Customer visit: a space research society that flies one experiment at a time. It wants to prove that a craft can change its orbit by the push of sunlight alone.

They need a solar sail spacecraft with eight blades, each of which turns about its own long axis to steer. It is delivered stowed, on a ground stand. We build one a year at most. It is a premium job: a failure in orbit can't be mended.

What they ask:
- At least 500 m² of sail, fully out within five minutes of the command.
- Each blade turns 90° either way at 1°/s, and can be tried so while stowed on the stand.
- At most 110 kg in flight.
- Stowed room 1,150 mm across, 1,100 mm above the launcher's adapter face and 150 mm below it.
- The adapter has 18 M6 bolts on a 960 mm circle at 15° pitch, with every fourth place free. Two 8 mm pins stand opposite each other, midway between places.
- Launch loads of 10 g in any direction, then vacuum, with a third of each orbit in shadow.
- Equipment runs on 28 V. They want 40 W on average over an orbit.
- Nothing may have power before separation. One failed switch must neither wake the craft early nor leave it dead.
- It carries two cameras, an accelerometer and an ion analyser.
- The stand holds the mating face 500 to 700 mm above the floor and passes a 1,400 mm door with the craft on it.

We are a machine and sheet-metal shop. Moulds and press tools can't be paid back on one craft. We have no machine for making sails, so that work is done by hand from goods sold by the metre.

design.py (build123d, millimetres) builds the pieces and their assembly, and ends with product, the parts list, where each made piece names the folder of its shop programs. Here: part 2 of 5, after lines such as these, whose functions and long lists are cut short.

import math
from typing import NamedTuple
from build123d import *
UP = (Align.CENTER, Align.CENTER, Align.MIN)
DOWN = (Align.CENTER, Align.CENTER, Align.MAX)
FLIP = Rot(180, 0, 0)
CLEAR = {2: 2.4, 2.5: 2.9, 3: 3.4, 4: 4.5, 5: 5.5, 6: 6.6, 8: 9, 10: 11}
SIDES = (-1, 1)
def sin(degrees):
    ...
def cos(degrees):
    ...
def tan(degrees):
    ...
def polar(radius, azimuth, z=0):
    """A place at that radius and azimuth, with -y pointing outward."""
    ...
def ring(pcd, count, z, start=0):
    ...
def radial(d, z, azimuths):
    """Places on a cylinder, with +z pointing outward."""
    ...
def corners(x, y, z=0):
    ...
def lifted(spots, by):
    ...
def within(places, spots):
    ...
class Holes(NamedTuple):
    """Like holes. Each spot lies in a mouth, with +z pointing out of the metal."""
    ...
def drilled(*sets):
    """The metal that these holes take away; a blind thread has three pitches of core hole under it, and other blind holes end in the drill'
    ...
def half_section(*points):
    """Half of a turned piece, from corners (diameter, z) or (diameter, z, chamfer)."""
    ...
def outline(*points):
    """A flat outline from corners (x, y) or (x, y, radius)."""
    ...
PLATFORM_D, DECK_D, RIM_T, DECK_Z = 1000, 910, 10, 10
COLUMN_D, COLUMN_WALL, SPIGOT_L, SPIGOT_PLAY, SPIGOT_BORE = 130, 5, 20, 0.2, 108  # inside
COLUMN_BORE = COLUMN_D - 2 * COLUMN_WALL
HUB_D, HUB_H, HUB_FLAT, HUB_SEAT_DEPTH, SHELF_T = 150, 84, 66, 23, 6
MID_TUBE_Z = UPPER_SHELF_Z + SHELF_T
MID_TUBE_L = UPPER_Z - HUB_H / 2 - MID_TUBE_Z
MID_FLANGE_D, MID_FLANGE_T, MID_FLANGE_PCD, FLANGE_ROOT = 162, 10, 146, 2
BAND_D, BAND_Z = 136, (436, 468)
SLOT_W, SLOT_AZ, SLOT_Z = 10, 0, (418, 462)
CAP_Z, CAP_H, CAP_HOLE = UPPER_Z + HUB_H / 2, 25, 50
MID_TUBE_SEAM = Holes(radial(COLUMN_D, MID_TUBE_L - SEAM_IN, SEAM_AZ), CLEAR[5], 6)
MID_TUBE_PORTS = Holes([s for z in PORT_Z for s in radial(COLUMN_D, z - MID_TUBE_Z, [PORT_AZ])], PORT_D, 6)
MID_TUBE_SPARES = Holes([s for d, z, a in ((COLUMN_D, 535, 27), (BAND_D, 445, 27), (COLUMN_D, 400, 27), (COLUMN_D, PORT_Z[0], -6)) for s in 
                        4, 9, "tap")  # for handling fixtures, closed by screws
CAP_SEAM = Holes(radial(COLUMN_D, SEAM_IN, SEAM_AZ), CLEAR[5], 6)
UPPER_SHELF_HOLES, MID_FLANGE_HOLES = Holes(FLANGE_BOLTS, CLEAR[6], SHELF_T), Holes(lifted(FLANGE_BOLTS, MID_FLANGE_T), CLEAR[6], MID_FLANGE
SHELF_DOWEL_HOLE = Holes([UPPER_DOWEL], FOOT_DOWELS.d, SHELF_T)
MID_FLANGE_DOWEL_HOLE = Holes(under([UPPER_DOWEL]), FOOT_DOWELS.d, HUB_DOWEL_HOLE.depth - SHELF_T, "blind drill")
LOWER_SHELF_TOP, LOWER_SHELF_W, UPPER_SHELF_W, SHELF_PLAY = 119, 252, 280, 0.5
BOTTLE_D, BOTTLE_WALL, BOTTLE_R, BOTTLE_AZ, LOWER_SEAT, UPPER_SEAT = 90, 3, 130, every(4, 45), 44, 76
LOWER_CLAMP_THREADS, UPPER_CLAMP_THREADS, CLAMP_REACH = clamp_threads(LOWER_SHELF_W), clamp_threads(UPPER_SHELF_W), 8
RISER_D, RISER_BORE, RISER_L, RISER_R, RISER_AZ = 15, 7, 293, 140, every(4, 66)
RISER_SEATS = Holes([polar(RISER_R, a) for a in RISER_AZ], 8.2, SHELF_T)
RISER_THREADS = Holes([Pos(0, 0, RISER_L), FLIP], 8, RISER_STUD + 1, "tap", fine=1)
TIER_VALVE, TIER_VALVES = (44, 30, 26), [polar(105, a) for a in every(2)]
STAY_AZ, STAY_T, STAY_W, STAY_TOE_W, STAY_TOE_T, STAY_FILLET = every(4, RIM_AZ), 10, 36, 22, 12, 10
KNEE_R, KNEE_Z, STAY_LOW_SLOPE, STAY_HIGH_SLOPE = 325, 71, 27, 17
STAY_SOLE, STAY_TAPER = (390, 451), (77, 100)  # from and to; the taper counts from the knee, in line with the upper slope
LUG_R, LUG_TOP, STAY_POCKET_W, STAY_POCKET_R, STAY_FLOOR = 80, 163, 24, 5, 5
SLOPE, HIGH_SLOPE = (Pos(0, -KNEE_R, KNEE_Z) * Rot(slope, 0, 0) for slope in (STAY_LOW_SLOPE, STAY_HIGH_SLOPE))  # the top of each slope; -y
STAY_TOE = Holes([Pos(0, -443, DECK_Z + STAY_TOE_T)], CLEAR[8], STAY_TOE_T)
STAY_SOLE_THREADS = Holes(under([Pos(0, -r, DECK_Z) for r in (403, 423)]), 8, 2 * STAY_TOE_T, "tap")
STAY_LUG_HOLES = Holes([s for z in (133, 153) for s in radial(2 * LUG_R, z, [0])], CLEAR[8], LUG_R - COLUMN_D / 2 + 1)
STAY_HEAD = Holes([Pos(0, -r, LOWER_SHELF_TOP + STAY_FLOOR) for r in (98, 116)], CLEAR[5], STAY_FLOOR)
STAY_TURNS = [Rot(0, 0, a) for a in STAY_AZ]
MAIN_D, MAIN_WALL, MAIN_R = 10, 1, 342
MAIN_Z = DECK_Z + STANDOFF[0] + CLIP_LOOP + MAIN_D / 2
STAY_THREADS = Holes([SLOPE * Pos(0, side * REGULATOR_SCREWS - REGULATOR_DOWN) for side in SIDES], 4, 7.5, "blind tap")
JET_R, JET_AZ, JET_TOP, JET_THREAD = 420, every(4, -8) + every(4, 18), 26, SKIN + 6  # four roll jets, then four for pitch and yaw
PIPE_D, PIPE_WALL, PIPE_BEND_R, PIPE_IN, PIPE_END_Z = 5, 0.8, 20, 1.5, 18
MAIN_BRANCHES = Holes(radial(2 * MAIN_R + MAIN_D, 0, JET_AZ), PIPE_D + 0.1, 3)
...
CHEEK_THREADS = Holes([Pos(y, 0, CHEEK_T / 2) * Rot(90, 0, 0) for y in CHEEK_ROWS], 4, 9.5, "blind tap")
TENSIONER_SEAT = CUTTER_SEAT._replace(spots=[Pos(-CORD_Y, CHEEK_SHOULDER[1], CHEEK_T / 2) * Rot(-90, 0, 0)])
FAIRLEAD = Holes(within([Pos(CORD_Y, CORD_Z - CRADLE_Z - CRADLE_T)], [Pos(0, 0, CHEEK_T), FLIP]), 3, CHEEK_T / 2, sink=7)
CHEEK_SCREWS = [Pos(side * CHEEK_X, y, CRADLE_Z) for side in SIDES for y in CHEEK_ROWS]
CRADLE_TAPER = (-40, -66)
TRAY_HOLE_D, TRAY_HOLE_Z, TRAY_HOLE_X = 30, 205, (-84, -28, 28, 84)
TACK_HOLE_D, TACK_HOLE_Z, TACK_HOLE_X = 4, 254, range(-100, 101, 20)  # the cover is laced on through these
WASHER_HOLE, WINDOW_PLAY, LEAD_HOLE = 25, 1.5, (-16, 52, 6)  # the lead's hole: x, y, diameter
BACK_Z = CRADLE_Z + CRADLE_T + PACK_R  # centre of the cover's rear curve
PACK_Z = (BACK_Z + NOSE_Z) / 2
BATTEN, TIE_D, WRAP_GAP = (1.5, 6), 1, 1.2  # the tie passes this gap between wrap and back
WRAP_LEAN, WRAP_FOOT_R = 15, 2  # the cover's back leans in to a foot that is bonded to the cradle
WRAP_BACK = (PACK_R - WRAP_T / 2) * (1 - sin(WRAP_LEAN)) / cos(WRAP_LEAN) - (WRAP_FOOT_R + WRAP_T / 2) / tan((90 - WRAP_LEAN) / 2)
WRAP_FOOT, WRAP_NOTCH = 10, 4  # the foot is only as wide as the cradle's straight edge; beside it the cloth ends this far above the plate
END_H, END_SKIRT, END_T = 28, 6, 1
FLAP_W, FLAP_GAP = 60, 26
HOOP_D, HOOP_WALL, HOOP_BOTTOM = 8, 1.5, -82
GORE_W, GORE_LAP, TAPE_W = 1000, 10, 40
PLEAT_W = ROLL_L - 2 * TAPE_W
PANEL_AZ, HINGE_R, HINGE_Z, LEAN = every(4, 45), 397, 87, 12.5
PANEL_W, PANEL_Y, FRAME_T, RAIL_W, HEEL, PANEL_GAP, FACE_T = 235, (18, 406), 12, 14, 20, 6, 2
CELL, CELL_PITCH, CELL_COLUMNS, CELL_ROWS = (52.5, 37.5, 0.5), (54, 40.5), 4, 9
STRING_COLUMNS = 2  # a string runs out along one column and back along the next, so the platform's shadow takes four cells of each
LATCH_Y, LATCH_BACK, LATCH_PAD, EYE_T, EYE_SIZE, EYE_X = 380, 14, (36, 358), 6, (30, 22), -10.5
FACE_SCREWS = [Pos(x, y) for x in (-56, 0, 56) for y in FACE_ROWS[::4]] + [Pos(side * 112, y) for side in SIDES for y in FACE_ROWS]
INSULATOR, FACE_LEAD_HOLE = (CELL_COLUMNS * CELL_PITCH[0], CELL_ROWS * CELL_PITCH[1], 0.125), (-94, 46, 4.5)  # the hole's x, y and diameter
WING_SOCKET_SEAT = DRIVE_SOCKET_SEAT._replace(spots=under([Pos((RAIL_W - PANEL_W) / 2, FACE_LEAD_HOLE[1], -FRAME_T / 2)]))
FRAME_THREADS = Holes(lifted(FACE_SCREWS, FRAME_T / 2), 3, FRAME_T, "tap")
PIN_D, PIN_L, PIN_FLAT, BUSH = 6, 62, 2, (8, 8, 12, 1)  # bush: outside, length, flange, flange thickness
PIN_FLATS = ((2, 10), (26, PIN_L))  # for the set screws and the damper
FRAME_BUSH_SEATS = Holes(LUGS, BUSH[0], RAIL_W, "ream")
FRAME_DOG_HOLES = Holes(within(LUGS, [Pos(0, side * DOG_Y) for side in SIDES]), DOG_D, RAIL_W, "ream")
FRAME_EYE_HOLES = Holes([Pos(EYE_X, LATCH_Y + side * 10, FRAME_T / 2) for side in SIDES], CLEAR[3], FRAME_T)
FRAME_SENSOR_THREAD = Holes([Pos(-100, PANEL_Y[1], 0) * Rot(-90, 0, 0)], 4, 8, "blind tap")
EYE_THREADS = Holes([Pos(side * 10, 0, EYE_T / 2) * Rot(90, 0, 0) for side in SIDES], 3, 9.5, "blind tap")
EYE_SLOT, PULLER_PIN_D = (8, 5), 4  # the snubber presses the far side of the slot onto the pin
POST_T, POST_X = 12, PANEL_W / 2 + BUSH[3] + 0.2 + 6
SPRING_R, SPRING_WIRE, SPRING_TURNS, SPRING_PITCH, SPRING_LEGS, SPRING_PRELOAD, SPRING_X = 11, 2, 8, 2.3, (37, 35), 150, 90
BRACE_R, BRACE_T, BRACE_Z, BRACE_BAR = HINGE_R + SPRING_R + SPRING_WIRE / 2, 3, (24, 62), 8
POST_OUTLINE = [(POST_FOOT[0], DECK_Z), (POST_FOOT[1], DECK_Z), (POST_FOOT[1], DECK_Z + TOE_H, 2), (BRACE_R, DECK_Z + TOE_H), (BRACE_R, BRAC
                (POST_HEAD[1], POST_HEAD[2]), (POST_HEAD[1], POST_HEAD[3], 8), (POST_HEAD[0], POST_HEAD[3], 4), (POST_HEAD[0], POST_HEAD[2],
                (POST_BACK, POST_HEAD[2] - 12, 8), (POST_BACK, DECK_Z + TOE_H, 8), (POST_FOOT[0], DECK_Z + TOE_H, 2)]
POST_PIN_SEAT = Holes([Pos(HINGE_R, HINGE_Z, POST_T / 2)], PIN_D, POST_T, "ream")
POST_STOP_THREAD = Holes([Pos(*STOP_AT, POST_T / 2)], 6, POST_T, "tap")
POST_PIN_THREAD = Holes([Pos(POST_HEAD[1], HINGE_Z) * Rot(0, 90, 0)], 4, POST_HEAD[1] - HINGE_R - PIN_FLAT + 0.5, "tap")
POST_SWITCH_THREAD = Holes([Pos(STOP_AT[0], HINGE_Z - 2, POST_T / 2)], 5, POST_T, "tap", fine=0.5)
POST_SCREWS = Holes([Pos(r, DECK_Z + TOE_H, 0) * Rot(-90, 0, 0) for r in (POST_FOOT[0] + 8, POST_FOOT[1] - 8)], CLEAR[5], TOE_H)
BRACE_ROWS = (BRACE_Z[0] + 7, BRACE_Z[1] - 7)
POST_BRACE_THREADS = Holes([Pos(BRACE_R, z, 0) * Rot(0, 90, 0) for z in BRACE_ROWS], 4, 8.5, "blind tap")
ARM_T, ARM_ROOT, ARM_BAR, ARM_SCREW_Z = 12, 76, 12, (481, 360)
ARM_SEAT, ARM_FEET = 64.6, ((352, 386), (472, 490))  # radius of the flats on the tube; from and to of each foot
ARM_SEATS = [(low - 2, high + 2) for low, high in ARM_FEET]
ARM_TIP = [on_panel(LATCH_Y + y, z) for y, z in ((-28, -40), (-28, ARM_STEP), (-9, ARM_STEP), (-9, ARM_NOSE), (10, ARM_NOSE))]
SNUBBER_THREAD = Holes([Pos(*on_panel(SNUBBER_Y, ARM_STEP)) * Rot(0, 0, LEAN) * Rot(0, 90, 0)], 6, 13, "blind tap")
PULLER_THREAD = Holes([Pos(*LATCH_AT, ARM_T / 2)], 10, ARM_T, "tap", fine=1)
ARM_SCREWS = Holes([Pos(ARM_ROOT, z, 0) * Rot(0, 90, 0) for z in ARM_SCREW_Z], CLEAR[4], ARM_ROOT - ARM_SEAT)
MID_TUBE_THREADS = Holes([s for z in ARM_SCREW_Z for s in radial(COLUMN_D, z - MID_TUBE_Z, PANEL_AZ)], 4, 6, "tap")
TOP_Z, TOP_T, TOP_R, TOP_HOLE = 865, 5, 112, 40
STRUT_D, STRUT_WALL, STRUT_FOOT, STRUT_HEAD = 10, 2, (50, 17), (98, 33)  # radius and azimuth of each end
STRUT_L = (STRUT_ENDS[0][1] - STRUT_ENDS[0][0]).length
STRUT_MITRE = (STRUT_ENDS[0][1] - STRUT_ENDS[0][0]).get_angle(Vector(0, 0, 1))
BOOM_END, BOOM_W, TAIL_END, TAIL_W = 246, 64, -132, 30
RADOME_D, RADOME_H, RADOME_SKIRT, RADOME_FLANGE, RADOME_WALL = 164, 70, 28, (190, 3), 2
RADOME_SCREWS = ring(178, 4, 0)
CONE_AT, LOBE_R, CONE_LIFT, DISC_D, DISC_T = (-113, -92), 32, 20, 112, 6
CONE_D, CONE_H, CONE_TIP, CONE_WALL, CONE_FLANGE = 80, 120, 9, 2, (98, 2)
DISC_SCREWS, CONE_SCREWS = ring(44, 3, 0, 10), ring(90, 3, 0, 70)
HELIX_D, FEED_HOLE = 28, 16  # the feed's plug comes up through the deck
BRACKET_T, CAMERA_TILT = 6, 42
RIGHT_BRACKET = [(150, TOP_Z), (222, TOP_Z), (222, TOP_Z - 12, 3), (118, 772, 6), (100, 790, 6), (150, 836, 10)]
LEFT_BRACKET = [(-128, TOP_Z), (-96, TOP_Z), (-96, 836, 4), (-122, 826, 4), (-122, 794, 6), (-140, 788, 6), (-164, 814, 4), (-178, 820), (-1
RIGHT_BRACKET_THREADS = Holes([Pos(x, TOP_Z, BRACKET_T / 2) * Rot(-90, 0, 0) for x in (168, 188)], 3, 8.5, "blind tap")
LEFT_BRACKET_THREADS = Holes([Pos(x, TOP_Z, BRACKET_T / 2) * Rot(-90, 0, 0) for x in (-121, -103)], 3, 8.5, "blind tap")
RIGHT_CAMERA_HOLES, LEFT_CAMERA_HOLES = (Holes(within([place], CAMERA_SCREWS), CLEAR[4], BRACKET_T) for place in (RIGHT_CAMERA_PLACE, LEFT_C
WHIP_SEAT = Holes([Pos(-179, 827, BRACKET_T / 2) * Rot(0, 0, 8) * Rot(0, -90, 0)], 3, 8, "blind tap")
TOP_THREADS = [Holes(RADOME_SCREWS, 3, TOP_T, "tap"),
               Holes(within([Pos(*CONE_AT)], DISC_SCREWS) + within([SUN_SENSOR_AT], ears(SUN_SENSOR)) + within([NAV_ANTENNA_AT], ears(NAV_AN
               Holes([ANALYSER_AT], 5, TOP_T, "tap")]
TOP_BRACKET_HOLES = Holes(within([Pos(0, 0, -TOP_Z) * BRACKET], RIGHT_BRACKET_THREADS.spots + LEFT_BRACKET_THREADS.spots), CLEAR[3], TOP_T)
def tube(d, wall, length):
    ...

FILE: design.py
def make_mid_tube():
    low, high = (z - MID_TUBE_Z for z in BAND_Z)
    with BuildPart() as part:
        revolve(half_section((COLUMN_BORE, 0, 0.8), (MID_FLANGE_D, 0, 0.5), (MID_FLANGE_D, MID_FLANGE_T, 0.5), (COLUMN_D, MID_FLANGE_T, FLANGE_ROOT), (COLUMN_D, low), (BAND_D, low, 0.5),
                             (BAND_D, high, 0.5), (COLUMN_D, high), (COLUMN_D, MID_TUBE_L, 0.5), (COLUMN_BORE, MID_TUBE_L, 0.8)), Axis.Z)
        with BuildSketch(Plane(radial(BAND_D, sum(SLOT_Z) / 2 - MID_TUBE_Z, [SLOT_AZ])[0])):
            SlotOverall(SLOT_Z[1] - SLOT_Z[0], SLOT_W, rotation=90)
        extrude(amount=-10, mode=Mode.SUBTRACT)
        for start, end in ARM_SEATS:
            with Locations([polar(ARM_SEAT, a, start - MID_TUBE_Z) for a in PANEL_AZ]):
                Box(3 * ARM_T, ARM_T, end - start, align=(Align.CENTER, Align.MAX, Align.MIN), mode=Mode.SUBTRACT)
        add(drilled(MID_FLANGE_HOLES, MID_FLANGE_DOWEL_HOLE, MID_TUBE_SEAM, MID_TUBE_PORTS, MID_TUBE_SPARES, MID_TUBE_THREADS), mode=Mode.SUBTRACT)
    return part.part


def make_column_cap():
    with BuildPart() as part:
        revolve(half_section((COLUMN_BORE, 0, 0.8), (COLUMN_D, 0, 0.5), (COLUMN_D, CAP_H, 1), (CAP_HOLE, CAP_H, 1), (CAP_HOLE, SPIGOT_L + 0.5, 1), (COLUMN_BORE, SPIGOT_L + 0.5)), Axis.Z)
        add(drilled(CAP_SEAM), mode=Mode.SUBTRACT)
    return part.part


LOWER_SHELF_THREADS = Holes(lifted(within(STAY_TURNS, STAY_HEAD.spots), -LOWER_SHELF_TOP - STAY_FLOOR), 5, SHELF_T, "tap")
UPPER_SHELF_THREADS = Holes(within(TIER_VALVES, ears(TIER_VALVE)), 4, SHELF_T, "tap")


def shelf(width, column, seat, *holes):
    """A plate round the column, with a seat for each gas bottle; its top is z = 0."""
    with BuildPart() as part:
        with BuildSketch():
            RectangleRounded(width, width, width / 2 - BOTTLE_R * sin(45))
            Circle((column + SHELF_PLAY) / 2, mode=Mode.SUBTRACT)
            with PolarLocations(BOTTLE_R, 4, 45):
                Circle(seat / 2, mode=Mode.SUBTRACT)
        extrude(amount=-SHELF_T)
        add(drilled(*holes), mode=Mode.SUBTRACT)
    return part.part


def make_lower_shelf():
    return shelf(LOWER_SHELF_W, COLUMN_D, LOWER_SEAT, LOWER_SHELF_THREADS, LOWER_CLAMP_THREADS)


def make_upper_shelf():
    return shelf(UPPER_SHELF_W, COLUMN_BORE, UPPER_SEAT, UPPER_SHELF_HOLES, SHELF_DOWEL_HOLE, RISER_SEATS, UPPER_SHELF_THREADS, UPPER_CLAMP_THREADS)


def stay_side():
    """From the lug over both slopes to the toe, and back underneath."""
    inner, toe, deep = COLUMN_D / 2 - 4, DECK_Z + STAY_TOE_T, KNEE_Z - STAY_T / cos(STAY_HIGH_SLOPE)
    corners = [(inner, LUG_TOP), (LUG_R, LUG_TOP, 2), (LUG_R, KNEE_Z + (KNEE_R - LUG_R) * tan(STAY_HIGH_SLOPE), STAY_FILLET), (KNEE_R, KNEE_Z, STAY_FILLET),
               (KNEE_R + (KNEE_Z - toe) / tan(STAY_LOW_SLOPE), toe, STAY_FILLET), (STAY_SOLE[1], toe, 2), (STAY_SOLE[1], DECK_Z), (STAY_SOLE[0], DECK_Z),
               (KNEE_R, deep, 2 * STAY_FILLET), (KNEE_R - (LOWER_SHELF_TOP - deep) / tan(STAY_HIGH_SLOPE), LOWER_SHELF_TOP, 2 * STAY_FILLET), (inner, LOWER_SHELF_TOP)]
    return Plane.YZ * outline(*[(-r, *rest) for r, *rest in corners])


def stay_plan():
    edge = [(STAY_W / 2, KNEE_R), (STAY_W / 2, -STAY_TAPER[0]), (STAY_TOE_W / 2, -STAY_TAPER[1], STAY_FILLET), (STAY_TOE_W / 2, -KNEE_R / 2)]
    return HIGH_SLOPE * outline(*edge, *[(-x, *rest) for x, *rest in reversed(edge)])


def stay_pocket():
    """Lets the screws of the head lie on the stay's own line"""
    half, far = STAY_POCKET_W / 2, 2 * LUG_R
    return Pos(0, 0, LOWER_SHELF_TOP + STAY_FLOOR) * outline(*[(x, -r, STAY_POCKET_R) for x, r in ((-half, LUG_R), (-half, far), (half, far), (half, LUG_R))])


def make_stay():
    with BuildPart() as part:
        extrude(stay_side(), STAY_W, both=True)
        extrude(stay_plan(), KNEE_R, both=True, mode=Mode.INTERSECT)
        Cylinder(COLUMN_D / 2, LUG_TOP, align=UP, mode=Mode.SUBTRACT)
        extrude(stay_pocket(), LUG_TOP, mode=Mode.SUBTRACT)
        add(drilled(STAY_TOE, STAY_SOLE_THREADS, STAY_LUG_HOLES, STAY_HEAD, STAY_THREADS), mode=Mode.SUBTRACT)
    return part.part


# ---------------------------------------------------------------- equipment bay
BAY_WALL_HOLES = Holes(lifted(BAY_SCREWS, BAY_H), CLEAR[5], BAY_H)
DOME_HOLES = Holes(lifted(BAY_SCREWS, DOME_T), CLEAR[5], DOME_T)


def make_bay_wall():
    with BuildPart() as part:
        Cylinder(BAY_D / 2, BAY_H, align=UP)
        Hole(BAY_D / 2 - BAY_WALL)
        with Locations([polar(BAY_PCD / 2, a) for a in NOTCH_AZ]):
            Box(NOTCH[0], 2 * BAY_WALL, NOTCH[1], align=UP, mode=Mode.SUBTRACT)  # cable ways
        add(drilled(BAY_WALL_HOLES), mode=Mode.SUBTRACT)
    return part.part


def dome_line(out):
    """The cover's section from the centre hole to the rim, so far out from its inside: crown, knuckle, root, flange."""
    knuckle = Vector(DOME_R - DOME_KNUCKLE, DOME_T + DOME_ROOT_R)
    rise = DOME_TOP - DOME_Z - knuckle.Y - DOME_KNUCKLE
    drop = (knuckle.X**2 - rise**2) / (2 * rise)
    centre, crown = Vector(0, knuckle.Y - drop), drop + rise + DOME_KNUCKLE
    start = centre + Vector(DOME_HOLE / 2, math.sqrt((crown + out) ** 2 - DOME_HOLE**2 / 4))
    meet = knuckle + (knuckle - centre).normalized() * (DOME_KNUCKLE + out)
    wall, root = Vector(DOME_R + out, knuckle.Y), Vector(DOME_R + DOME_T + DOME_ROOT_R, out)
    with BuildLine() as line:
        RadiusArc(start, meet, crown + out)
        RadiusArc(meet, wall, DOME_KNUCKLE + out)
        RadiusArc(wall, root, out - DOME_T - DOME_ROOT_R)
        Line(root, (DOME_FLANGE_R, out))
    return line.wire()


def make_bay_cover():
    inside, outside = dome_line(0), dome_line(DOME_T)
    with BuildPart() as part:
        with BuildSketch(Plane.XZ):
            with BuildLine():
                add([inside, outside])
                for end in (0, -1):
                    Line(*(tuple(line.vertices().sort_by(Axis.X)[end]) for line in (inside, outside)))
            make_face()
        revolve(axis=Axis.Z)
        add(drilled(DOME_HOLES), mode=Mode.SUBTRACT)
    return part.part


def make_clamp_ring():
    with BuildPart() as part:
        Cylinder(CLAMP_RING[1] / 2, CLAMP_RING[2], align=UP)
        Hole(CLAMP_RING[0] / 2)
        with Locations(BAY_SCREWS):
            Hole(CLEAR[6] / 2)
    return part.part


def box_room():
    return outline(*[(x * BOX_ROOM[0] / 2, y * BOX_ROOM[1] / 2, BOX_CORNER_R) for x, y in ((-1, -1), (1, -1), (1, 1), (-1, 1))])


def make_board_box():
    with BuildPart() as part:
        Box(*BOX, align=UP)
        extrude(box_room(), BOX[2], mode=Mode.SUBTRACT)
        Box(BOX_NOTCH[0], 2 * BOX[1], BOX_NOTCH[1], align=UP, mode=Mode.SUBTRACT)  # it is set down over the cables
        add(drilled(BOX_SCREWS), mode=Mode.SUBTRACT)
    return part.part


def make_board_hatch():
    """Closes a box from under the platform; with it off, the plugs and the board's screws are in reach. Its top is z = 0."""
    with BuildPart() as part:
        with BuildSketch():
            RectangleRounded(*HATCH[:2], 3)
            RectangleRounded(BOX[0], HATCH_EAR, 3)
            with Locations(HATCH_SCREWS):
                Circle(CLEAR[4] / 2, mode=Mode.SUBTRACT)
        extrude(amount=-HATCH[2])
    return part.part


def make_box_lid():
    with BuildPart() as part:
        with BuildSketch():
            RectangleRounded(*BOX[:2], 2)
        extrude(amount=LID_T)
        with Locations(lifted(BOX_SCREWS.spots, -BOX[2])):
            Hole(BOX_SCREWS.d / 2)
        add(drilled(BOARD_THREADS), mode=Mode.SUBTRACT)
    return part.part


def bare_board():
    with BuildPart() as part:
        Box(*BOARD, align=UP)
        with Locations(corners(*BOARD_HOLES)):
            Hole(1.6)
    return part.part


def make_driver_board():
    return bare_board()


def make_release_board():
    return bare_board()


# ---------------------------------------------------------------- gas system
def make_ring_main():
    with BuildPart() as part:
        with BuildSketch(Plane.XZ):
            with Locations((MAIN_R, 0)):
                Circle(MAIN_D / 2)
                Circle(MAIN_D / 2 - MAIN_WALL, mode=Mode.SUBTRACT)
        revolve(axis=Axis.Z)
        add(drilled(MAIN_BRANCHES, MAIN_INLET), mode=Mode.SUBTRACT)
    return part.part


PIPE_START = MAIN_R + MAIN_D / 2 - PIPE_IN


def make_jet_pipe():
    with BuildPart() as part:
        with BuildLine():
            FilletPolyline((0, -PIPE_START, MAIN_Z), (0, -JET_R, MAIN_Z), (0, -JET_R, PIPE_END_Z), radius=PIPE_BEND_R)
        with BuildSketch(Plane((0, -PIPE_START, MAIN_Z), z_dir=(0, -1, 0))):
            Circle(PIPE_D / 2)
            Circle(PIPE_D / 2 - PIPE_WALL, mode=Mode.SUBTRACT)
        sweep()
    return part.part


def make_gas_riser():
    with BuildPart() as part:
        Cylinder(RISER_D / 2, RISER_L, align=UP)
        Hole(RISER_BORE / 2)
        add(drilled(RISER_THREADS), mode=Mode.SUBTRACT)
    return part.part


# ---------------------------------------------------------------- pitch drive
def make_motor_plate():
    web, pilot = HUB_FLAT + PLATE_WEB, DRIVE_PILOT - 0.03
    with BuildPart() as part:
        revolve(half_section((45.5, HUB_FLAT - 5, 0.5), (pilot, HUB_FLAT - 5, 0.8), (pilot, HUB_FLAT), (FLANGE_D, HUB_FLAT, 0.5), (FLANGE_D, FLANGE_Z, 0.5),
                             (PLATE_PILOT, FLANGE_Z, 0.6), (PLATE_PILOT, web), (MOTOR_PILOT + 0.03, web, 0.3), (MOTOR_PILOT + 0.03, HUB_FLAT, 0.3), (45.5, HUB_FLAT)), Axis.Z)
        add(drilled(MOTOR_SCREWS, PLATE_HOLES, PLATE_THREADS, PLATE_KEY_HOLES), mode=Mode.SUBTRACT)
    return part.part


def make_drive_housing():
    start, pilot, back = FLANGE_Z - 2, PLATE_PILOT - 0.03, FLANGE_Z + FLANGE_T
    with BuildPart() as part:
        revolve(half_section((STRAIN_WAVE_CUP_OD, start, 0.4), (pilot, start, 0.4), (pilot, FLANGE_Z), (FLANGE_D, FLANGE_Z, 0.5), (FLANGE_D, back, 0.5), (HOUSING_D, back),
                             (HOUSING_D, HOUSING_END, 0.5), (BEARING_D, HOUSING_END, 0.6), (BEARING_D, BEARING_Z), (30, BEARING_Z, 0.5), (30, SPLINE_Z, 0.3), (STRAIN_WAVE_CUP_OD, SPLINE_Z)), Axis.Z)
        add(drilled(HOUSING_HOLES, HOUSING_PLATE_HOLES, HOUSING_SPLINE_THREADS, HOUSING_CAP_THREADS, DRIVE_SOCKET_SEAT), mode=Mode.SUBTRACT)
    return part.part


KEY_SEAT = Pos(SHAFT_END_D / 2 - KEY_DEPTH, 0, KEY_Z) * Rot(0, 90, 0)
SHAFT_THREAD = (NUT_Z - 1.5, CAM_Z)  # M20 x 1, for the lock nut


def make_output_shaft():
    pilot, end = STRAIN_WAVE_CUP_BORE - 0.02, SHAFT_END_D - 0.02
    with BuildPart() as part:
        revolve(half_section((SHAFT_BORE, CUP_Z - 2), (pilot, CUP_Z - 2, 0.3), (pilot, CUP_Z), (SHAFT_COLLAR, CUP_Z, 0.5), (SHAFT_COLLAR, BEARING_Z, 0.3), (BEARING_BORE, BEARING_Z),
                             (BEARING_BORE, CAM_Z, 0.8), (end, CAM_Z), (end, SHAFT_END, 0.6), (SHAFT_BORE, SHAFT_END)), Axis.Z)
        with BuildSketch(Plane(KEY_SEAT)):
            SlotOverall(KEY_L, KEY)
        extrude(amount=KEY, mode=Mode.SUBTRACT)
        with Locations((SHAFT_FLAT, 0, CAM_Z)):
            Box(KEY, SHAFT_END_D, SHAFT_END, align=(Align.MIN, Align.CENTER, Align.MIN), mode=Mode.SUBTRACT)
        add(drilled(SHAFT_CUP_THREADS, SHAFT_END_THREAD), mode=Mode.SUBTRACT)
    return part.part


def make_cup_clamp():
    with BuildPart() as part:
        Cylinder(STRAIN_WAVE_CUP_BOSS / 2, CLAMP_T, align=UP)
        Hole(STRAIN_WAVE_CUP_BORE / 2)
        add(drilled(CLAMP_HOLES), mode=Mode.SUBTRACT)
    return part.part

def make_bearing_retainer():
    pilot, seat = BEARING_D - 0.03, BEARING_D + 0.05
    with BuildPart() as part:
        revolve(half_section((33.5, NUT_Z, 0.3), (pilot, NUT_Z, 0.4), (pilot, RETAINER_Z), (HOUSING_D, RETAINER_Z, 0.5), (HOUSING_D, RETAINER_END, 0.5),
                             (seat, RETAINER_END, 0.4), (seat, ENCODER_Z), (33.5, ENCODER_Z, 0.3)), Axis.Z)
        with Locations((0, 0, ENCODER_Z + ENCODER_T / 2)):
            Box(ENCODER_SLOT, HOUSING_D, ENCODER_T, align=(Align.CENTER, Align.MIN, Align.MIN), mode=Mode.SUBTRACT)
        add(drilled(RETAINER_HOLES, RETAINER_PIN_SEAT, LIMIT_THREADS, ENCODER_OUTLET), mode=Mode.SUBTRACT)
    return part.part


def make_limit_cam():
    reach, width = CAM_LOBE
    with BuildPart() as part:
        with BuildSketch():
            Circle(CAM_R)
            add(outline((-width / 2, 0), (width / 2, 0), (width / 2, reach, 1), (-width / 2, reach, 1)))
            with BuildSketch(mode=Mode.SUBTRACT):
                Circle(SHAFT_END_D / 2 + 0.1)
                split(bisect_by=Plane.YZ.offset(SHAFT_FLAT + 0.1), keep=Keep.BOTTOM)
        extrude(amount=CAM_T)
    return part.part


def make_drive_cap():
    low, top, bore = ENCODER_Z + ENCODER_T + 0.2, RETAINER_END + DRIVE_CAP_T, LABYRINTH_D + 0.4
    recess, floor = ENCODER_RING[0] + 2 * ENCODER_RING[1] + 0.4, ENCODER_Z + ENCODER_T + ENCODER_RING[2]
    with BuildPart() as part:
        revolve(half_section((bore, floor, 0.3), (recess, floor), (recess, low), (BEARING_D, low, 0.3), (BEARING_D, RETAINER_END), (HOUSING_D, RETAINER_END, 0.3),
                             (HOUSING_D, top, 0.3), (bore, top, 0.3)), Axis.Z)
        add(drilled(DRIVE_CAP_HOLES, STOP_PIN_SEAT), mode=Mode.SUBTRACT)
    return part.part


LABYRINTH_GROOVE = (23, RETAINER_END + 1.5, RETAINER_END + 3)  # diameter, from, to


def make_labyrinth_ring():
    d, low, high = LABYRINTH_GROOVE
    bore = SHAFT_END_D + 0.03
    with BuildPart() as part:
        revolve(half_section((bore, RETAINER_END, 0.3), (LABYRINTH_D, RETAINER_END, 0.3), (LABYRINTH_D, low), (d, low), (d, high), (LABYRINTH_D, high),
                             (LABYRINTH_D, YOKE_Z, 0.3), (bore, YOKE_Z, 0.3)), Axis.Z)
    return part.part


def make_end_washer():
    with BuildPart() as part:
        Cylinder(12, 3, align=UP)
        Hole(CLEAR[6] / 2)
    return part.part


# ---------------------------------------------------------------- blade root and pack
def yoke_outline():
    return outline(*[(x * YOKE_W / 2, y * YOKE_H / 2, YOKE_R) for x, y in ((-1, -1), (1, -1), (1, 1), (-1, 1))])


def stop_groove():
    """The stop pin runs in it, and meets its ends a little past the limit switches."""
    swing = PITCH_RANGE + PITCH_OVERRUN
    with BuildSketch() as sketch:
        SlotArc(Edge.make_circle(CAP_PCD / 2, start_angle=270 - swing, end_angle=270 + swing), STOP_GROOVE[0])
    return sketch.sketch


def make_root_manifold():
    """Keyed to the output shaft; carries the cradle and leads the gas to both tubes."""
    with BuildPart() as part:
        extrude(Pos(0, 0, YOKE_Z) * yoke_outline(), YOKE_T)
        with Locations(SPIGOTS):
            Cylinder(BOSS_D / 2, SPIGOT_Z - CRADLE_Z, align=DOWN)
        with Locations((0, 0, YOKE_Z)):
            Cylinder(SHAFT_END_D / 2, YOKE_T, align=UP, mode=Mode.SUBTRACT)
            Cone(SHAFT_END_D / 2 + 0.5, SHAFT_END_D / 2, 0.5, align=UP, mode=Mode.SUBTRACT)
            Box(KEYWAY_TO, KEY, YOKE_T, align=(Align.MIN, Align.CENTER, Align.MIN), mode=Mode.SUBTRACT)
        with BuildSketch(Plane.XY.offset(YOKE_Z)):
            add(stop_groove())
        extrude(amount=STOP_GROOVE[1], mode=Mode.SUBTRACT)
        add(drilled(Holes(SPIGOTS, *SEAL_SEAT), YOKE_SPIGOT_THREADS, YOKE_SPIGOT_CORES, YOKE_SPIGOT_WAYS, YOKE_CRADLE_THREADS, YOKE_PORT_THREADS, YOKE_PASSAGE, CUTTER_SEAT), mode=Mode.SUBTRACT)
    return part.part


SPIGOT_NECK, SPIGOT_FLOOR, SPIGOT_RECESS = (8.6, 2), 4, TUBE_D - 5  # the neck's diameter and length
SPIGOT_KEY_HOLES = Holes(ring(40, 2, SPIGOT_FLOOR), 3, 2, "blind drill")  # for a pin spanner


def make_tube_spigot():
    """A tube's open end slips over it, and is bonded on 18 mm. At 9 kPa the tube pulls with 71 N and bears 1.8 N m; the blade's quickest turn asks 0.05"""
    neck, neck_l = SPIGOT_NECK
    with BuildPart() as part:
        revolve(half_section((SPIGOT_WAY, -SPIGOT_STEM), (10, -SPIGOT_STEM, 0.8), (10, -neck_l), (neck, -neck_l), (neck, 0), (TUBE_D, 0, 0.5), (TUBE_D, SPIGOT_H, 1),
                             (SPIGOT_RECESS, SPIGOT_H, 0.5), (SPIGOT_RECESS, SPIGOT_FLOOR), (SPIGOT_WAY, SPIGOT_FLOOR)), Axis.Z)
        add(drilled(SPIGOT_KEY_HOLES), mode=Mode.SUBTRACT)
    return part.part


def make_tube_cuff():
    """Heat-sealed round the end of a film tube, whose 0.02 wall lies in its play; it keeps the band from cutting the film"""
    return tube(CUFF_BORE + 2 * CUFF_T, CUFF_T, CUFF_Z[1] - CUFF_Z[0])


def cradle_holes():
    """Centre and diameter of each hole in the back plate."""
    return [(0, 0, WASHER_HOLE), LEAD_HOLE, (0, CORD_Y, STRAP_POST[0] + 2 * WINDOW_PLAY), *[(side * SPIGOT_X, GAS_Y, BOSS_D + 2 * WINDOW_PLAY) for side in SIDES],
            *[(s.position.X, s.position.Y, CLEAR[4]) for s in YOKE_CRADLE_THREADS.spots + CHEEK_SCREWS]]


def tray_holes():
    """Place along the roll, distance from the column's axis and diameter of each hole in the tray."""
    return [(x, TRAY_HOLE_Z, TRAY_HOLE_D) for x in TRAY_HOLE_X] + [(x, TACK_HOLE_Z, TACK_HOLE_D) for x in TACK_HOLE_X]


def make_cradle():
    t, floor = CRADLE_T, -PACK_R - CRADLE_T
    edge = [(CRADLE_W / 2, CRADLE_TOP, CRADLE_R), (CRADLE_W / 2, CRADLE_TAPER[0]), (TRAY_W / 2, CRADLE_TAPER[1]), (TRAY_W / 2, floor - 2 * t), (LIP_W / 2, floor - LIP_H)]
    with BuildPart() as part:
        side = outline((CRADLE_TOP, CRADLE_Z), (floor, CRADLE_Z, 2 * t), (floor, TRAY_END - t, t), (floor - LIP_H, TRAY_END - t), (floor - LIP_H, TRAY_END),
                       (floor + t, TRAY_END, 2 * t), (floor + t, CRADLE_Z + t, t), (CRADLE_TOP, CRADLE_Z + t))
        extrude(Plane.YZ * side, CRADLE_W, both=True)
        extrude(outline(*edge, *[(-p[0], *p[1:]) for p in reversed(edge)]), 2 * TRAY_END, mode=Mode.INTERSECT)
        for x, y, d in cradle_holes():
            with Locations((x, y, CRADLE_Z)):
                Hole(d / 2, 2 * t)
        for x, z, d in tray_holes():
            with Locations(Pos(x, floor, z) * Rot(90, 0, 0)):
                Hole(d / 2, 2 * t)
    return part.part


def make_roll_cheek():
    """A fork that carries one end of the roll's core, and guides it out of the cradle. The cord that holds that end starts on its shoulder and leaves by its fairlead"""
    seat, slot = ROLL_Z - CRADLE_Z - CRADLE_T + (CHEEK_SLOT - JOURNAL_D) / 2, CHEEK_SLOT / 2
    (waist, shoulder), (neck, chin) = CHEEK_SHOULDER, CHEEK_NECK
    edge = [(CHEEK_W / 2, 0), (CHEEK_W / 2, shoulder, 1), (waist / 2, shoulder, 6), (neck / 2, chin, 20), (neck / 2, CHEEK_H, 3), (slot, CHEEK_H, 3), (slot, seat)]
    with BuildPart() as part:
        with BuildSketch():
            add(outline(*edge, *[(-x, *rest) for x, *rest in reversed(edge)]))
            with Locations((0, seat)):
                Circle(slot, mode=Mode.SUBTRACT)
            with Locations((0, CHEEK_HOLE[1])):
                Circle(CHEEK_HOLE[0] / 2, mode=Mode.SUBTRACT)
        extrude(amount=CHEEK_T)
        add(drilled(CHEEK_THREADS, TENSIONER_SEAT, FAIRLEAD), mode=Mode.SUBTRACT)
    return part.part


def make_cradle_hoop():
    path = outline(*[(x * CRADLE_W / 2, y, CRADLE_R) for x, y in ((-1, HOOP_BOTTOM), (1, HOOP_BOTTOM), (1, CRADLE_TOP - HOOP_D / 2), (-1, CRADLE_TOP - HOOP_D / 2))]).outer_wire()
    with BuildPart() as part:
        with BuildSketch(Plane(path @ 0, z_dir=path % 0)):
            Circle(HOOP_D / 2)
            Circle(HOOP_D / 2 - HOOP_WALL, mode=Mode.SUBTRACT)
        sweep(path=path)
    return part.part


def wrap_line(out):
    """The wrap's section, so far out from its middle: from the tray over the nose to its free edge."""
    radius = PACK_R - WRAP_T / 2 + out
    with BuildLine() as line:
        Line((-radius, BACK_Z), (-radius, NOSE_Z))
        ThreePointArc((-radius, NOSE_Z), (0, NOSE_Z + radius), (radius, NOSE_Z))
        Line((radius, NOSE_Z), (radius, PACK_Z))
    return line.wire(), (Vector(-radius, BACK_Z), Vector(radius, PACK_Z))


def back_line(out):
    """The same for the cover's back: from the wrap's free edge down to the foot."""
    radius, foot_r = PACK_R - WRAP_T / 2 + out, WRAP_FOOT_R + WRAP_T / 2 - out
    normal, down = Vector(cos(WRAP_LEAN), -sin(WRAP_LEAN)), Vector(-sin(WRAP_LEAN), -cos(WRAP_LEAN))
    shoulder = Vector(0, BACK_Z) + normal * radius
    ankle = shoulder + down * WRAP_BACK
    heel = ankle + normal * foot_r - Vector(0, foot_r)
    with BuildLine() as line:
        Line((radius, PACK_Z - WRAP_GAP), (radius, BACK_Z))
        RadiusArc((radius, BACK_Z), shoulder, radius)
        Line(shoulder, ankle)
        RadiusArc(ankle, heel, -foot_r)
        Line(heel, heel + Vector(WRAP_FOOT, 0))
    return line.wire(), (Vector(radius, PACK_Z - WRAP_GAP), heel + Vector(WRAP_FOOT, 0))


def cloth(section):
    lines, ends = zip(*[section(side * WRAP_T / 2) for side in SIDES])
    with BuildPart() as part:
        with BuildSketch(Plane.YZ):
            with BuildLine():
                add(lines)
                for inner, outer in zip(*ends):
                    Line(inner, outer)
            make_face()
        extrude(amount=WRAP_L / 2, both=True)
    return part.part


def make_cover_wrap():
    """Bonded and laced to the tray, and sewn to the ends only that far. Its free edge has a batten, which one tie holds shut; the cord cutter parts that tie too."""
    return cloth(wrap_line)


def make_cover_back():
    with BuildPart() as part:
        add(cloth(back_line))
        with Locations([(side * (CRADLE_W - CRADLE_R) / 2, 0, CRADLE_Z + CRADLE_T + WRAP_NOTCH) for side in SIDES]):
            Box(CRADLE_R, 2 * PACK_R, 2 * WRAP_NOTCH, align=DOWN, mode=Mode.SUBTRACT)
    return part.part


def make_cover_batten():
    with BuildPart() as part:
        Box(WRAP_L, *BATTEN, align=(Align.CENTER, Align.MIN, Align.MIN))
    return part.part


def pillow(out, skirt):
    """The solid shape of a pack's end, so far out from the cloth's inside; z points along the roll."""
    radius, height, straight = PACK_R - WRAP_T + out, END_H + out, (NOSE_Z - BACK_Z) / 2
    with BuildPart() as part:
        with BuildSketch(Plane.YZ.offset(straight)) as profile:
            Ellipse(radius, height)
            Rectangle(radius, height, align=Align.MIN, mode=Mode.INTERSECT)
            Rectangle(radius, skirt, align=(Align.MIN, Align.MAX))
        revolve(axis=Axis((straight, 0, 0), (0, 0, -1)), revolution_arc=180)
        extrude(part.faces().sort_by(Axis.X)[0], straight)
        mirror(about=Plane.YZ)
    return part.part


def make_cover_end():
    with BuildPart() as part:
        add(pillow(0, END_SKIRT))
        add(pillow(-END_T, 2 * END_SKIRT), mode=Mode.SUBTRACT)
    return part.part


def make_cover_flap():
    with BuildPart() as part:
        add(pillow(WRAP_T, END_SKIRT))
        add(pillow(0, 2 * END_SKIRT), mode=Mode.SUBTRACT)
        with Locations((0, FLAP_GAP / 2, 0)):
            Box(FLAP_W, PACK_R, 2 * END_H, align=(Align.CENTER, Align.MIN, Align.MIN), mode=Mode.INTERSECT)
    return part.part


def make_roll_core():
    return tube(CORE_D, CORE_WALL, CORE_L)


def make_core_end():
    """Bonded into the core; its journal lies in a cheek"""
    seat, (rim, width), (root, groove) = CORE_D - 2 * CORE_WALL - 0.1, SHEAVE, SHEAVE_GROOVE
    near, far, end = JOURNAL_END + (width - groove) / 2, JOURNAL_END + (width + groove) / 2, JOURNAL_END + width
    with BuildPart() as part:
        revolve(half_section((12, -CORE_END_SEAT), (seat, -CORE_END_SEAT, 0.8), (seat, 0), (CORE_D, 0), (CORE_D, CORE_END_COLLAR), (JOURNAL_D, CORE_END_COLLAR), (JOURNAL_D, JOURNAL_END),
                             (rim, JOURNAL_END), (rim, near), (root, near), (root, far), (rim, far), (rim, end, 0.5), (12, end)), Axis.Z)
    return part.part


def turns(width):
    return tube(ROLL_D, (ROLL_D - CORE_D - 0.2) / 2, width)


def make_wound_blade():
    """One side of a blade: its flat tube and 37 m2 of pleated film. The turns are drawn as one body"""
    return turns(PLEAT_W / 2)


def make_brake_tape():
    """Each turn hooks into the last, 0.58 thick with the tube's edge, so this rim of the roll is solid down to the core. The turns are drawn as one body"""
    return turns(TAPE_W)


# ---------------------------------------------------------------- solar panels
def make_panel_frame():
    inner, low, high = PANEL_W / 2 - RAIL_W, PANEL_Y[0] + RAIL_W, PANEL_Y[1] - RAIL_W
    edge = [(PANEL_W / 2, PANEL_Y[1], 2), (PANEL_W / 2, -HEEL, 2), (inner, -HEEL, 2), (inner, PANEL_Y[0], 3)]
    with BuildPart() as part:
        with BuildSketch():
            add(outline(*edge, *[(-x, y, r) for x, y, r in reversed(edge)]))
            for s in SIDES:
                add(outline((s * RAIL_W / 2, low, 6), (s * inner, low, 6), (s * inner, high, 6), (s * LATCH_PAD[0] / 2, high, 6),
                            (s * LATCH_PAD[0] / 2, LATCH_PAD[1], 6), (s * RAIL_W / 2, LATCH_PAD[1] - RAIL_W, 6)), mode=Mode.SUBTRACT)
        extrude(amount=FRAME_T / 2, both=True)
        add(drilled(FRAME_THREADS, FRAME_BUSH_SEATS, FRAME_DOG_HOLES, FRAME_EYE_HOLES, FRAME_SENSOR_THREAD, WING_SOCKET_SEAT), mode=Mode.SUBTRACT)
    return part.part


def make_panel_face():
    with BuildPart() as part:
        with BuildSketch():
            with Locations((0, sum(PANEL_Y) / 2)):
                RectangleRounded(PANEL_W, PANEL_Y[1] - PANEL_Y[0], 2)
            with Locations(FACE_SCREWS):
                Circle(CLEAR[3] / 2, mode=Mode.SUBTRACT)
            with Locations(FACE_LEAD_HOLE[:2]):
                Circle(FACE_LEAD_HOLE[2] / 2, mode=Mode.SUBTRACT)
        extrude(amount=FACE_T)
    return part.part


def make_cell_insulator():
    """Between the face and the cells' backs"""
    with BuildPart() as part:
        with Locations((0, sum(PANEL_Y) / 2)):
            Box(*INSULATOR, align=UP)
        with Locations(FACE_LEAD_HOLE[:2]):
            Hole(FACE_LEAD_HOLE[2] / 2, 1)
    return part.part


def make_cell_string():
    length = CELL_PITCH[1] * (CELL_ROWS - 1)
    with BuildPart() as part:
        with GridLocations(*CELL_PITCH, STRING_COLUMNS, CELL_ROWS):
            Box(*CELL, align=UP)
        with GridLocations(CELL_PITCH[0], 0, STRING_COLUMNS, 1):
            Box(2, length, CELL[2], align=UP)  # the ribbons that join the cells
        with Locations((0, length / 2)):
            Box(CELL_PITCH[0], 2, CELL[2], align=UP)
    return part.part


def make_latch_eye():
    half, high = EYE_SIZE[0] / 2, EYE_SIZE[1]
    with BuildPart() as part:
        with BuildSketch():
            add(outline((-half, 0), (half, 0), (half, high, 7), (-half, high, 7)))
            with Locations((0, LATCH_BACK - (EYE_SLOT[1] - PULLER_PIN_D) / 2)):
                SlotOverall(*EYE_SLOT, mode=Mode.SUBTRACT)
        extrude(amount=EYE_T)
        add(drilled(EYE_THREADS), mode=Mode.SUBTRACT)
    return part.part


def make_hinge_post():
    with BuildPart() as part:
        extrude(outline(*POST_OUTLINE), POST_T / 2, both=True)
        add(drilled(POST_PIN_SEAT, POST_PIN_THREAD, POST_STOP_THREAD, POST_SWITCH_THREAD, POST_SCREWS, POST_BRACE_THREADS), mode=Mode.SUBTRACT)
    return part.part


def make_cross_brace():
    """Two crossed bars between the posts; the hinge springs' fixed legs bear on them."""
    end, inner, mid, half = POST_X + POST_T / 2, POST_X - POST_T / 2, sum(BRACE_Z) / 2, (BRACE_Z[1] - BRACE_Z[0]) / 2
    fork = inner * BRACE_BAR / 2 / (half - BRACE_BAR / 2)
    top = [(end, half, 2), (inner, half), (0, BRACE_BAR / 2, 20), (-inner, half), (-end, half, 2)]
    with BuildPart() as part:
        with BuildSketch():
            with Locations((0, mid)):
                add(outline(*top, *[(-p[0], -p[1], *p[2:]) for p in top]))
                for s in SIDES:
                    add(outline((s * fork, 0, 1.5), (s * inner, BRACE_BAR - half, 2), (s * inner, half - BRACE_BAR, 2)), mode=Mode.SUBTRACT)
            with Locations([(s * POST_X, z) for s in SIDES for z in BRACE_ROWS]):
                Circle(CLEAR[4] / 2, mode=Mode.SUBTRACT)
        extrude(amount=BRACE_T)
    return part.part


SPRING_H = (SPRING_TURNS + LEAN / 360) * SPRING_PITCH
SPRING_TIPS = [Vector(SPRING_R, -SPRING_LEGS[0], 0), Vector(SPRING_R * cos(LEAN) - SPRING_LEGS[1] * sin(LEAN), SPRING_R * sin(LEAN) + SPRING_LEGS[1] * cos(LEAN), SPRING_H)]


def make_hinge_spring():
    """Drawn as it sits with the panel shut, its close coils as a plain ring."""
    with BuildPart() as part:
        with BuildSketch(Plane.XZ):
            with Locations((SPRING_R, SPRING_H / 2)):
                SlotCenterToCenter(SPRING_H, SPRING_WIRE, rotation=90)
        revolve(axis=Axis.Z)
        with Locations(Pos(SPRING_R, 0, 0) * Rot(90, 0, 0)):
            Cylinder(SPRING_WIRE / 2 - 0.01, SPRING_LEGS[0], align=UP)
        with Locations(Rot(0, 0, LEAN) * Pos(SPRING_R, 0, SPRING_H) * Rot(-90, 0, 0)):
            Cylinder(SPRING_WIRE / 2 - 0.01, SPRING_LEGS[1], align=UP)
    return part.part


def make_hinge_pin():
    d = PIN_D - 0.02  # f7
    with BuildPart() as part:
        revolve(half_section((0, 0), (d, 0, 0.3), (d, PIN_L, 0.3), (0, PIN_L)), Axis.Z)
        for start, end in PIN_FLATS:
            with Locations((PIN_FLAT, 0, start)):
                Box(PIN_D, PIN_D, end - start, align=(Align.MIN, Align.CENTER, Align.MIN), mode=Mode.SUBTRACT)
    return part.part


def make_hold_down_arm():
    (low, knee), (lug, crown) = ARM_FEET
    top, (neck, chin), relief = ARM_TIP[-1][1], ARM_TIP[0], BAND_D / 2 + 1
    with BuildPart() as part:
        with BuildSketch():
            add(outline((ARM_ROOT, top, 3), (ARM_ROOT, crown, 2), (ARM_SEAT, crown), (ARM_SEAT, lug), (relief, lug - 2), (relief, knee + 4), (ARM_SEAT, knee), (ARM_SEAT, low),
                        (ARM_ROOT, low, 2), (ARM_ROOT, knee - ARM_BAR, 3), *ARM_TIP))
            add(outline((relief + ARM_BAR, knee + 2, 4), (neck - ARM_BAR, chin + 9, 4), (neck - ARM_BAR, top - ARM_BAR, 4), (relief + ARM_BAR, top - ARM_BAR, 4)), mode=Mode.SUBTRACT)
        extrude(amount=ARM_T / 2, both=True)
        add(drilled(PULLER_THREAD, SNUBBER_THREAD, ARM_SCREWS), mode=Mode.SUBTRACT)
    return part.part


# ---------------------------------------------------------------- top deck
def make_deck_strut():
    with BuildPart() as part:
        Cylinder(STRUT_D / 2, 2 * STRUT_L)
        Hole(STRUT_D / 2 - STRUT_WALL)
        for side in SIDES:
            split(bisect_by=Plane((0, 0, side * STRUT_L / 2), z_dir=(side * sin(STRUT_MITRE), 0, -side * cos(STRUT_MITRE))))
    return part.part


def make_top_deck():
    """Its top is z = 0."""
    with BuildPart() as part:
        with BuildSketch():
            Circle(TOP_R)
            add(outline((0, -BOOM_W / 2 - 8), (BOOM_END, -BOOM_W / 2 + 4, 8), (BOOM_END, BOOM_W / 2 - 18, 8), (0, BOOM_W / 2)))
            add(outline((0, -TAIL_W / 2), (0, TAIL_W / 2), (TAIL_END, TAIL_W / 2, 6), (TAIL_END, -TAIL_W / 2, 6)))
            SlotCenterPoint((0, 0), CONE_AT, 2 * LOBE_R)
            Circle(TOP_HOLE / 2, mode=Mode.SUBTRACT)
            with Locations(CONE_AT):
                Circle(FEED_HOLE / 2, mode=Mode.SUBTRACT)
        extrude(amount=-TOP_T)
        add(drilled(*TOP_THREADS, TOP_BRACKET_HOLES), mode=Mode.SUBTRACT)
    return part.part


def make_radome():
    with BuildPart() as part:
        with BuildSketch(Plane.XZ):
            Rectangle(RADOME_FLANGE[0] / 2, RADOME_FLANGE[1], align=Align.MIN)
            for wall, mode in ((0, Mode.ADD), (RADOME_WALL, Mode.SUBTRACT)):
                with BuildSketch(mode=mode):
                    with Locations((0, RADOME_SKIRT)):
                        Ellipse(RADOME_D / 2 - wall, RADOME_H - RADOME_SKIRT - wall)
                        Rectangle(RADOME_D, RADOME_H, align=Align.MIN, mode=Mode.INTERSECT)
                    Rectangle(RADOME_D / 2 - wall, RADOME_SKIRT, align=Align.MIN)
        revolve(axis=Axis.Z)
        with Locations(RADOME_SCREWS):
            Hole(CLEAR[3] / 2, 2 * RADOME_FLANGE[1])
    return part.part


DISC_HOLES = [Holes(lifted(CONE_SCREWS, DISC_T), 3, DISC_T, "tap"), Holes([Pos(0, 0, DISC_T)], 6.5, DISC_T)]  # the middle one for an SMA bulkhead socket


def make_antenna_disc():
    with BuildPart() as part:
        Cylinder(DISC_D / 2, DISC_T, align=UP)
        with Locations(DISC_SCREWS):
            Hole(CLEAR[4] / 2)
        add(drilled(*DISC_HOLES), mode=Mode.SUBTRACT)
    return part.part


def make_antenna_cone():
    flange, t = CONE_FLANGE
    with BuildPart() as part:
        revolve(half_section((CONE_D - 2 * CONE_WALL, 0), (flange, 0), (flange, t), (CONE_D, t), (CONE_TIP, CONE_H, 1.5), (0, CONE_H),
                             (0, CONE_H - 3), (CONE_TIP - 2 * CONE_WALL + 1, CONE_H - 3)), Axis.Z)
        with Locations(CONE_SCREWS):
            Hole(CLEAR[3] / 2, 2 * t)
    return part.part


def bracket(points, *holes):
    with BuildPart() as part:
        extrude(outline(*points), BRACKET_T)
        add(drilled(*holes), mode=Mode.SUBTRACT)
    return part.part


def make_right_bracket():
    return bracket(RIGHT_BRACKET, RIGHT_CAMERA_HOLES, RIGHT_BRACKET_THREADS)


def make_left_bracket():
    return bracket(LEFT_BRACKET, LEFT_CAMERA_HOLES, LEFT_BRACKET_THREADS, WHIP_SEAT)


# ---------------------------------------------------------------- bought units
MOTOR_SOCKET = Pos(0, 0, -MOTOR_L) * FLIP
TRUNK_SOCKET = Pos(-DRIVE_SOCKET / 2, 0, DRIVE_SOCKET / 2) * Rot(0, -90, 0)


def socket_stub(place, sunk=0, d=SMALL_PLUG_D):
    """A unit's socket; on a round case it reaches so far in."""
    return place * Solid.make_cylinder(d / 2, PLUG_L + sunk, Plane.XY.offset(-sunk))


def make_motor():
    with BuildPart() as part:
        Box(MOTOR_S, MOTOR_S, MOTOR_L, align=DOWN)
        chamfer(part.edges().filter_by(Axis.Z), 4)
        Cylinder(MOTOR_PILOT / 2, 2, align=UP)
        Hole(MOTOR_SHAFT / 2 + 0.05, MOTOR_L - 3)
        with Locations((0, 0, -7)):
            Cylinder(10.2, MOTOR_L - 15, align=DOWN, mode=Mode.SUBTRACT)  # the stator's bore
        with Locations(corners(MOTOR_HOLES / 2, MOTOR_HOLES / 2)):
            Hole(1.5, 4)
        with Locations(MOTOR_SOCKET):
            Cylinder(SMALL_PLUG_D / 2, PLUG_L, align=UP)
    return part.part


def make_drive_socket():
    with BuildPart() as part:
        Box(DRIVE_SOCKET, DRIVE_SOCKET, DRIVE_SOCKET, align=UP)
        chamfer(part.edges().group_by(Axis.Z)[-1], 1)
        Cylinder(DRIVE_SOCKET_SEAT.d / 2, DRIVE_SOCKET_SEAT.depth - 1, align=DOWN)
        with Locations(TRUNK_SOCKET):
            Cylinder(SMALL_PLUG_D / 2, PLUG_L, align=UP)
    return part.part


def make_screw_plug(thread, ring, tail):
    """Its ring screws onto a socket of that thread, and its tail, with that bore, clamps the cable."""
    with BuildPart() as part:
        revolve(half_section((thread, 1, 0.3), (ring, 1, 0.3), (ring, PLUG_L + 2, 0.3), (tail + 2, PLUG_L + 2), (tail + 2, 2 * PLUG_L, 0.5), (tail, 2 * PLUG_L), (tail, PLUG_L), (thread, PLUG_L)), Axis.Z)
    return part.part


def make_safety_plug():
    """A closed plug with a flag."""
    with BuildPart() as part:
        revolve(half_section((PLUG_D, 1, 0.3), (18, 1, 0.3), (18, 2 * PLUG_L, 1), (0, 2 * PLUG_L), (0, PLUG_L), (PLUG_D, PLUG_L)), Axis.Z)
        with Locations((0, 0, 2 * PLUG_L)):
            Box(16, 2, 24, align=UP)
    return part.part


def make_motor_rotor():
    with BuildPart() as part:
        revolve(half_section((0, 4 - MOTOR_L), (MOTOR_SHAFT, 4 - MOTOR_L), (MOTOR_SHAFT, 8.2 - MOTOR_L), (20, 8.2 - MOTOR_L), (20, -7.2), (MOTOR_SHAFT, -7.2),
                             (MOTOR_SHAFT, MOTOR_SHAFT_L, 0.3), (0, MOTOR_SHAFT_L)), Axis.Z)
        with Locations((0, -2, MOTOR_SHAFT_L)):
            Box(MOTOR_SHAFT, 1, 15, align=(Align.CENTER, Align.MAX, Align.MAX), mode=Mode.SUBTRACT)  # the flat
    return part.part


def make_strain_wave_cup_circular_spline():
    with BuildPart() as ring:
        Cylinder(STRAIN_WAVE_CUP_OD / 2, STRAIN_WAVE_CUP_W, align=(Align.CENTER, Align.CENTER, Align.MIN))
        chamfer(ring.edges().filter_by(GeomType.CIRCLE), 0.01 * STRAIN_WAVE_CUP_OD)
        Hole(0.501 * STRAIN_WAVE_CUP_PD)  # the fine teeth (0.2 to 1 mm high) are drawn as smooth faces
        with PolarLocations(STRAIN_WAVE_CUP_PCD / 2, STRAIN_WAVE_CUP_N):
            Hole(STRAIN_WAVE_CUP_HOLE / 2)
    return ring.part

def make_strain_wave_cup_flexspline():
    r, t = 0.4965 * STRAIN_WAVE_CUP_PD, 0.012 * STRAIN_WAVE_CUP_PD  # outside radius and wall of the cup
    low, b = STRAIN_WAVE_CUP_P + STRAIN_WAVE_CUP_W - STRAIN_WAVE_CUP_L, STRAIN_WAVE_CUP_BOSS / 2
    with BuildPart() as cup:
        with BuildSketch(Plane.XZ):
            with BuildLine():
                Polyline((0, low), (b, low), (b, low + t / 2), (r - 4 * t, low + t / 2), (r - t / 2, low + 4 * t), (r - t / 2, -t), (r, 0), (r, STRAIN_WAVE_CUP_W),
                         (r - 1.5 * t, STRAIN_WAVE_CUP_W), (r - 1.5 * t, -t), (r - 1.5 * t, low + 4.5 * t), (r - 4.5 * t, low + 1.5 * t), (b, low + 1.5 * t), (b, low + 7 * t), (0, low + 7 * t), close=True)
            make_face()
        revolve(axis=Axis.Z)
        Hole(STRAIN_WAVE_CUP_BORE / 2)
        with PolarLocations(STRAIN_WAVE_CUP_BPCD / 2, STRAIN_WAVE_CUP_BN):
            Hole(STRAIN_WAVE_CUP_BHOLE / 2)
    return cup.part


def make_strain_wave_cup_wave_generator():
    ball, mid = 0.07 * STRAIN_WAVE_CUP_PD, 0.41 * STRAIN_WAVE_CUP_PD  # balls of the thin bearing and their circle; its ellipse (a few tenths) isn't drawn
    up = (Align.CENTER, Align.CENTER, Align.MAX)
    with BuildPart() as plug:
        with Locations((0, 0, STRAIN_WAVE_CUP_W - 0.3)):
            Cylinder(0.475 * STRAIN_WAVE_CUP_PD, STRAIN_WAVE_CUP_W - 0.3, align=up)
        with BuildSketch(Plane.XY.offset(STRAIN_WAVE_CUP_W)):  # gap between the races, where the balls show
            Circle(mid + 0.4 * ball)
            Circle(mid - 0.4 * ball, mode=Mode.SUBTRACT)
        extrude(amount=-STRAIN_WAVE_CUP_W / 2, mode=Mode.SUBTRACT)
        with Locations((0, 0, STRAIN_WAVE_CUP_W / 2)):
            with PolarLocations(mid, 23):
                Sphere(ball / 2)
        with Locations((0, 0, STRAIN_WAVE_CUP_W + STRAIN_WAVE_CUP_P)):
            Cylinder(STRAIN_WAVE_CUP_HUB / 2, STRAIN_WAVE_CUP_W + STRAIN_WAVE_CUP_P, align=up)
            Hole(STRAIN_WAVE_CUP_SHAFT / 2)
            if STRAIN_WAVE_CUP_KEY:
                with Locations((0, STRAIN_WAVE_CUP_SHAFT / 4 + STRAIN_WAVE_CUP_KH / 2, 0)):
                    Box(STRAIN_WAVE_CUP_KEY, STRAIN_WAVE_CUP_SHAFT / 2 + STRAIN_WAVE_CUP_KH, 3 * (STRAIN_WAVE_CUP_W + STRAIN_WAVE_CUP_P), mode=Mode.SUBTRACT)
        with Locations(Location((0, -STRAIN_WAVE_CUP_HUB / 4, STRAIN_WAVE_CUP_W + STRAIN_WAVE_CUP_P / 2), (90, 0, 0)), Location((STRAIN_WAVE_CUP_HUB / 4, 0, STRAIN_WAVE_CUP_W + STRAIN_WAVE_CUP_P / 2), (0, 90, 0))):
            Cylinder(STRAIN_WAVE_CUP_SET / 2, STRAIN_WAVE_CUP_HUB / 2, mode=Mode.SUBTRACT)
    return plug.part


def make_bearing_inner():
    with BuildPart() as part:
        revolve(half_section((BEARING_BORE, 0, 0.5), (BEARING_RING, 0), (BEARING_RING, BEARING_W), (BEARING_BORE, BEARING_W, 0.5)), Axis.Z)
    return part.part


def make_bearing_outer():
    """With the band of its balls and cage."""
    band, w = BEARING_RING + 0.1, BEARING_W
    with BuildPart() as part:
        revolve(half_section((band, 0.5), (32.5, 0.5), (32.5, 0), (BEARING_D, 0, 0.5), (BEARING_D, w, 0.5), (32.5, w), (32.5, w - 0.5), (band, w - 0.5)), Axis.Z)
    return part.part


def make_lock_nut():
    with BuildPart() as part:
        revolve(half_section((BEARING_BORE, 0), (BEARING_RING, 0), (32, 1.7), (32, NUT_T), (BEARING_BORE, NUT_T)), Axis.Z)
        with PolarLocations(16, 4):
            Box(4, 4, 2 * NUT_T, mode=Mode.SUBTRACT)
    return part.part


def make_encoder_body():
    return tube(BEARING_D, 6.4, ENCODER_T)


def make_encoder_rotor():
    return tube(24, (24 - SHAFT_END_D) / 2, RETAINER_END - CAM_Z - CAM_T)


def make_proximity_switch():
    """Its sensing face is z = 0."""
    with BuildPart() as part:
        revolve(half_section((0, 0), (5, 0, 0.4), (5, SWITCH_THREAD), (4, SWITCH_THREAD), (4, SWITCH_L), (0, SWITCH_L)), Axis.Z)
    return part.part


OPEN_SWITCH_SOCKET = Pos(0, 0, SWITCH_L)


def make_open_switch():
    with BuildPart() as part:
        add(make_proximity_switch())
        add(socket_stub(OPEN_SWITCH_SOCKET))
    return part.part
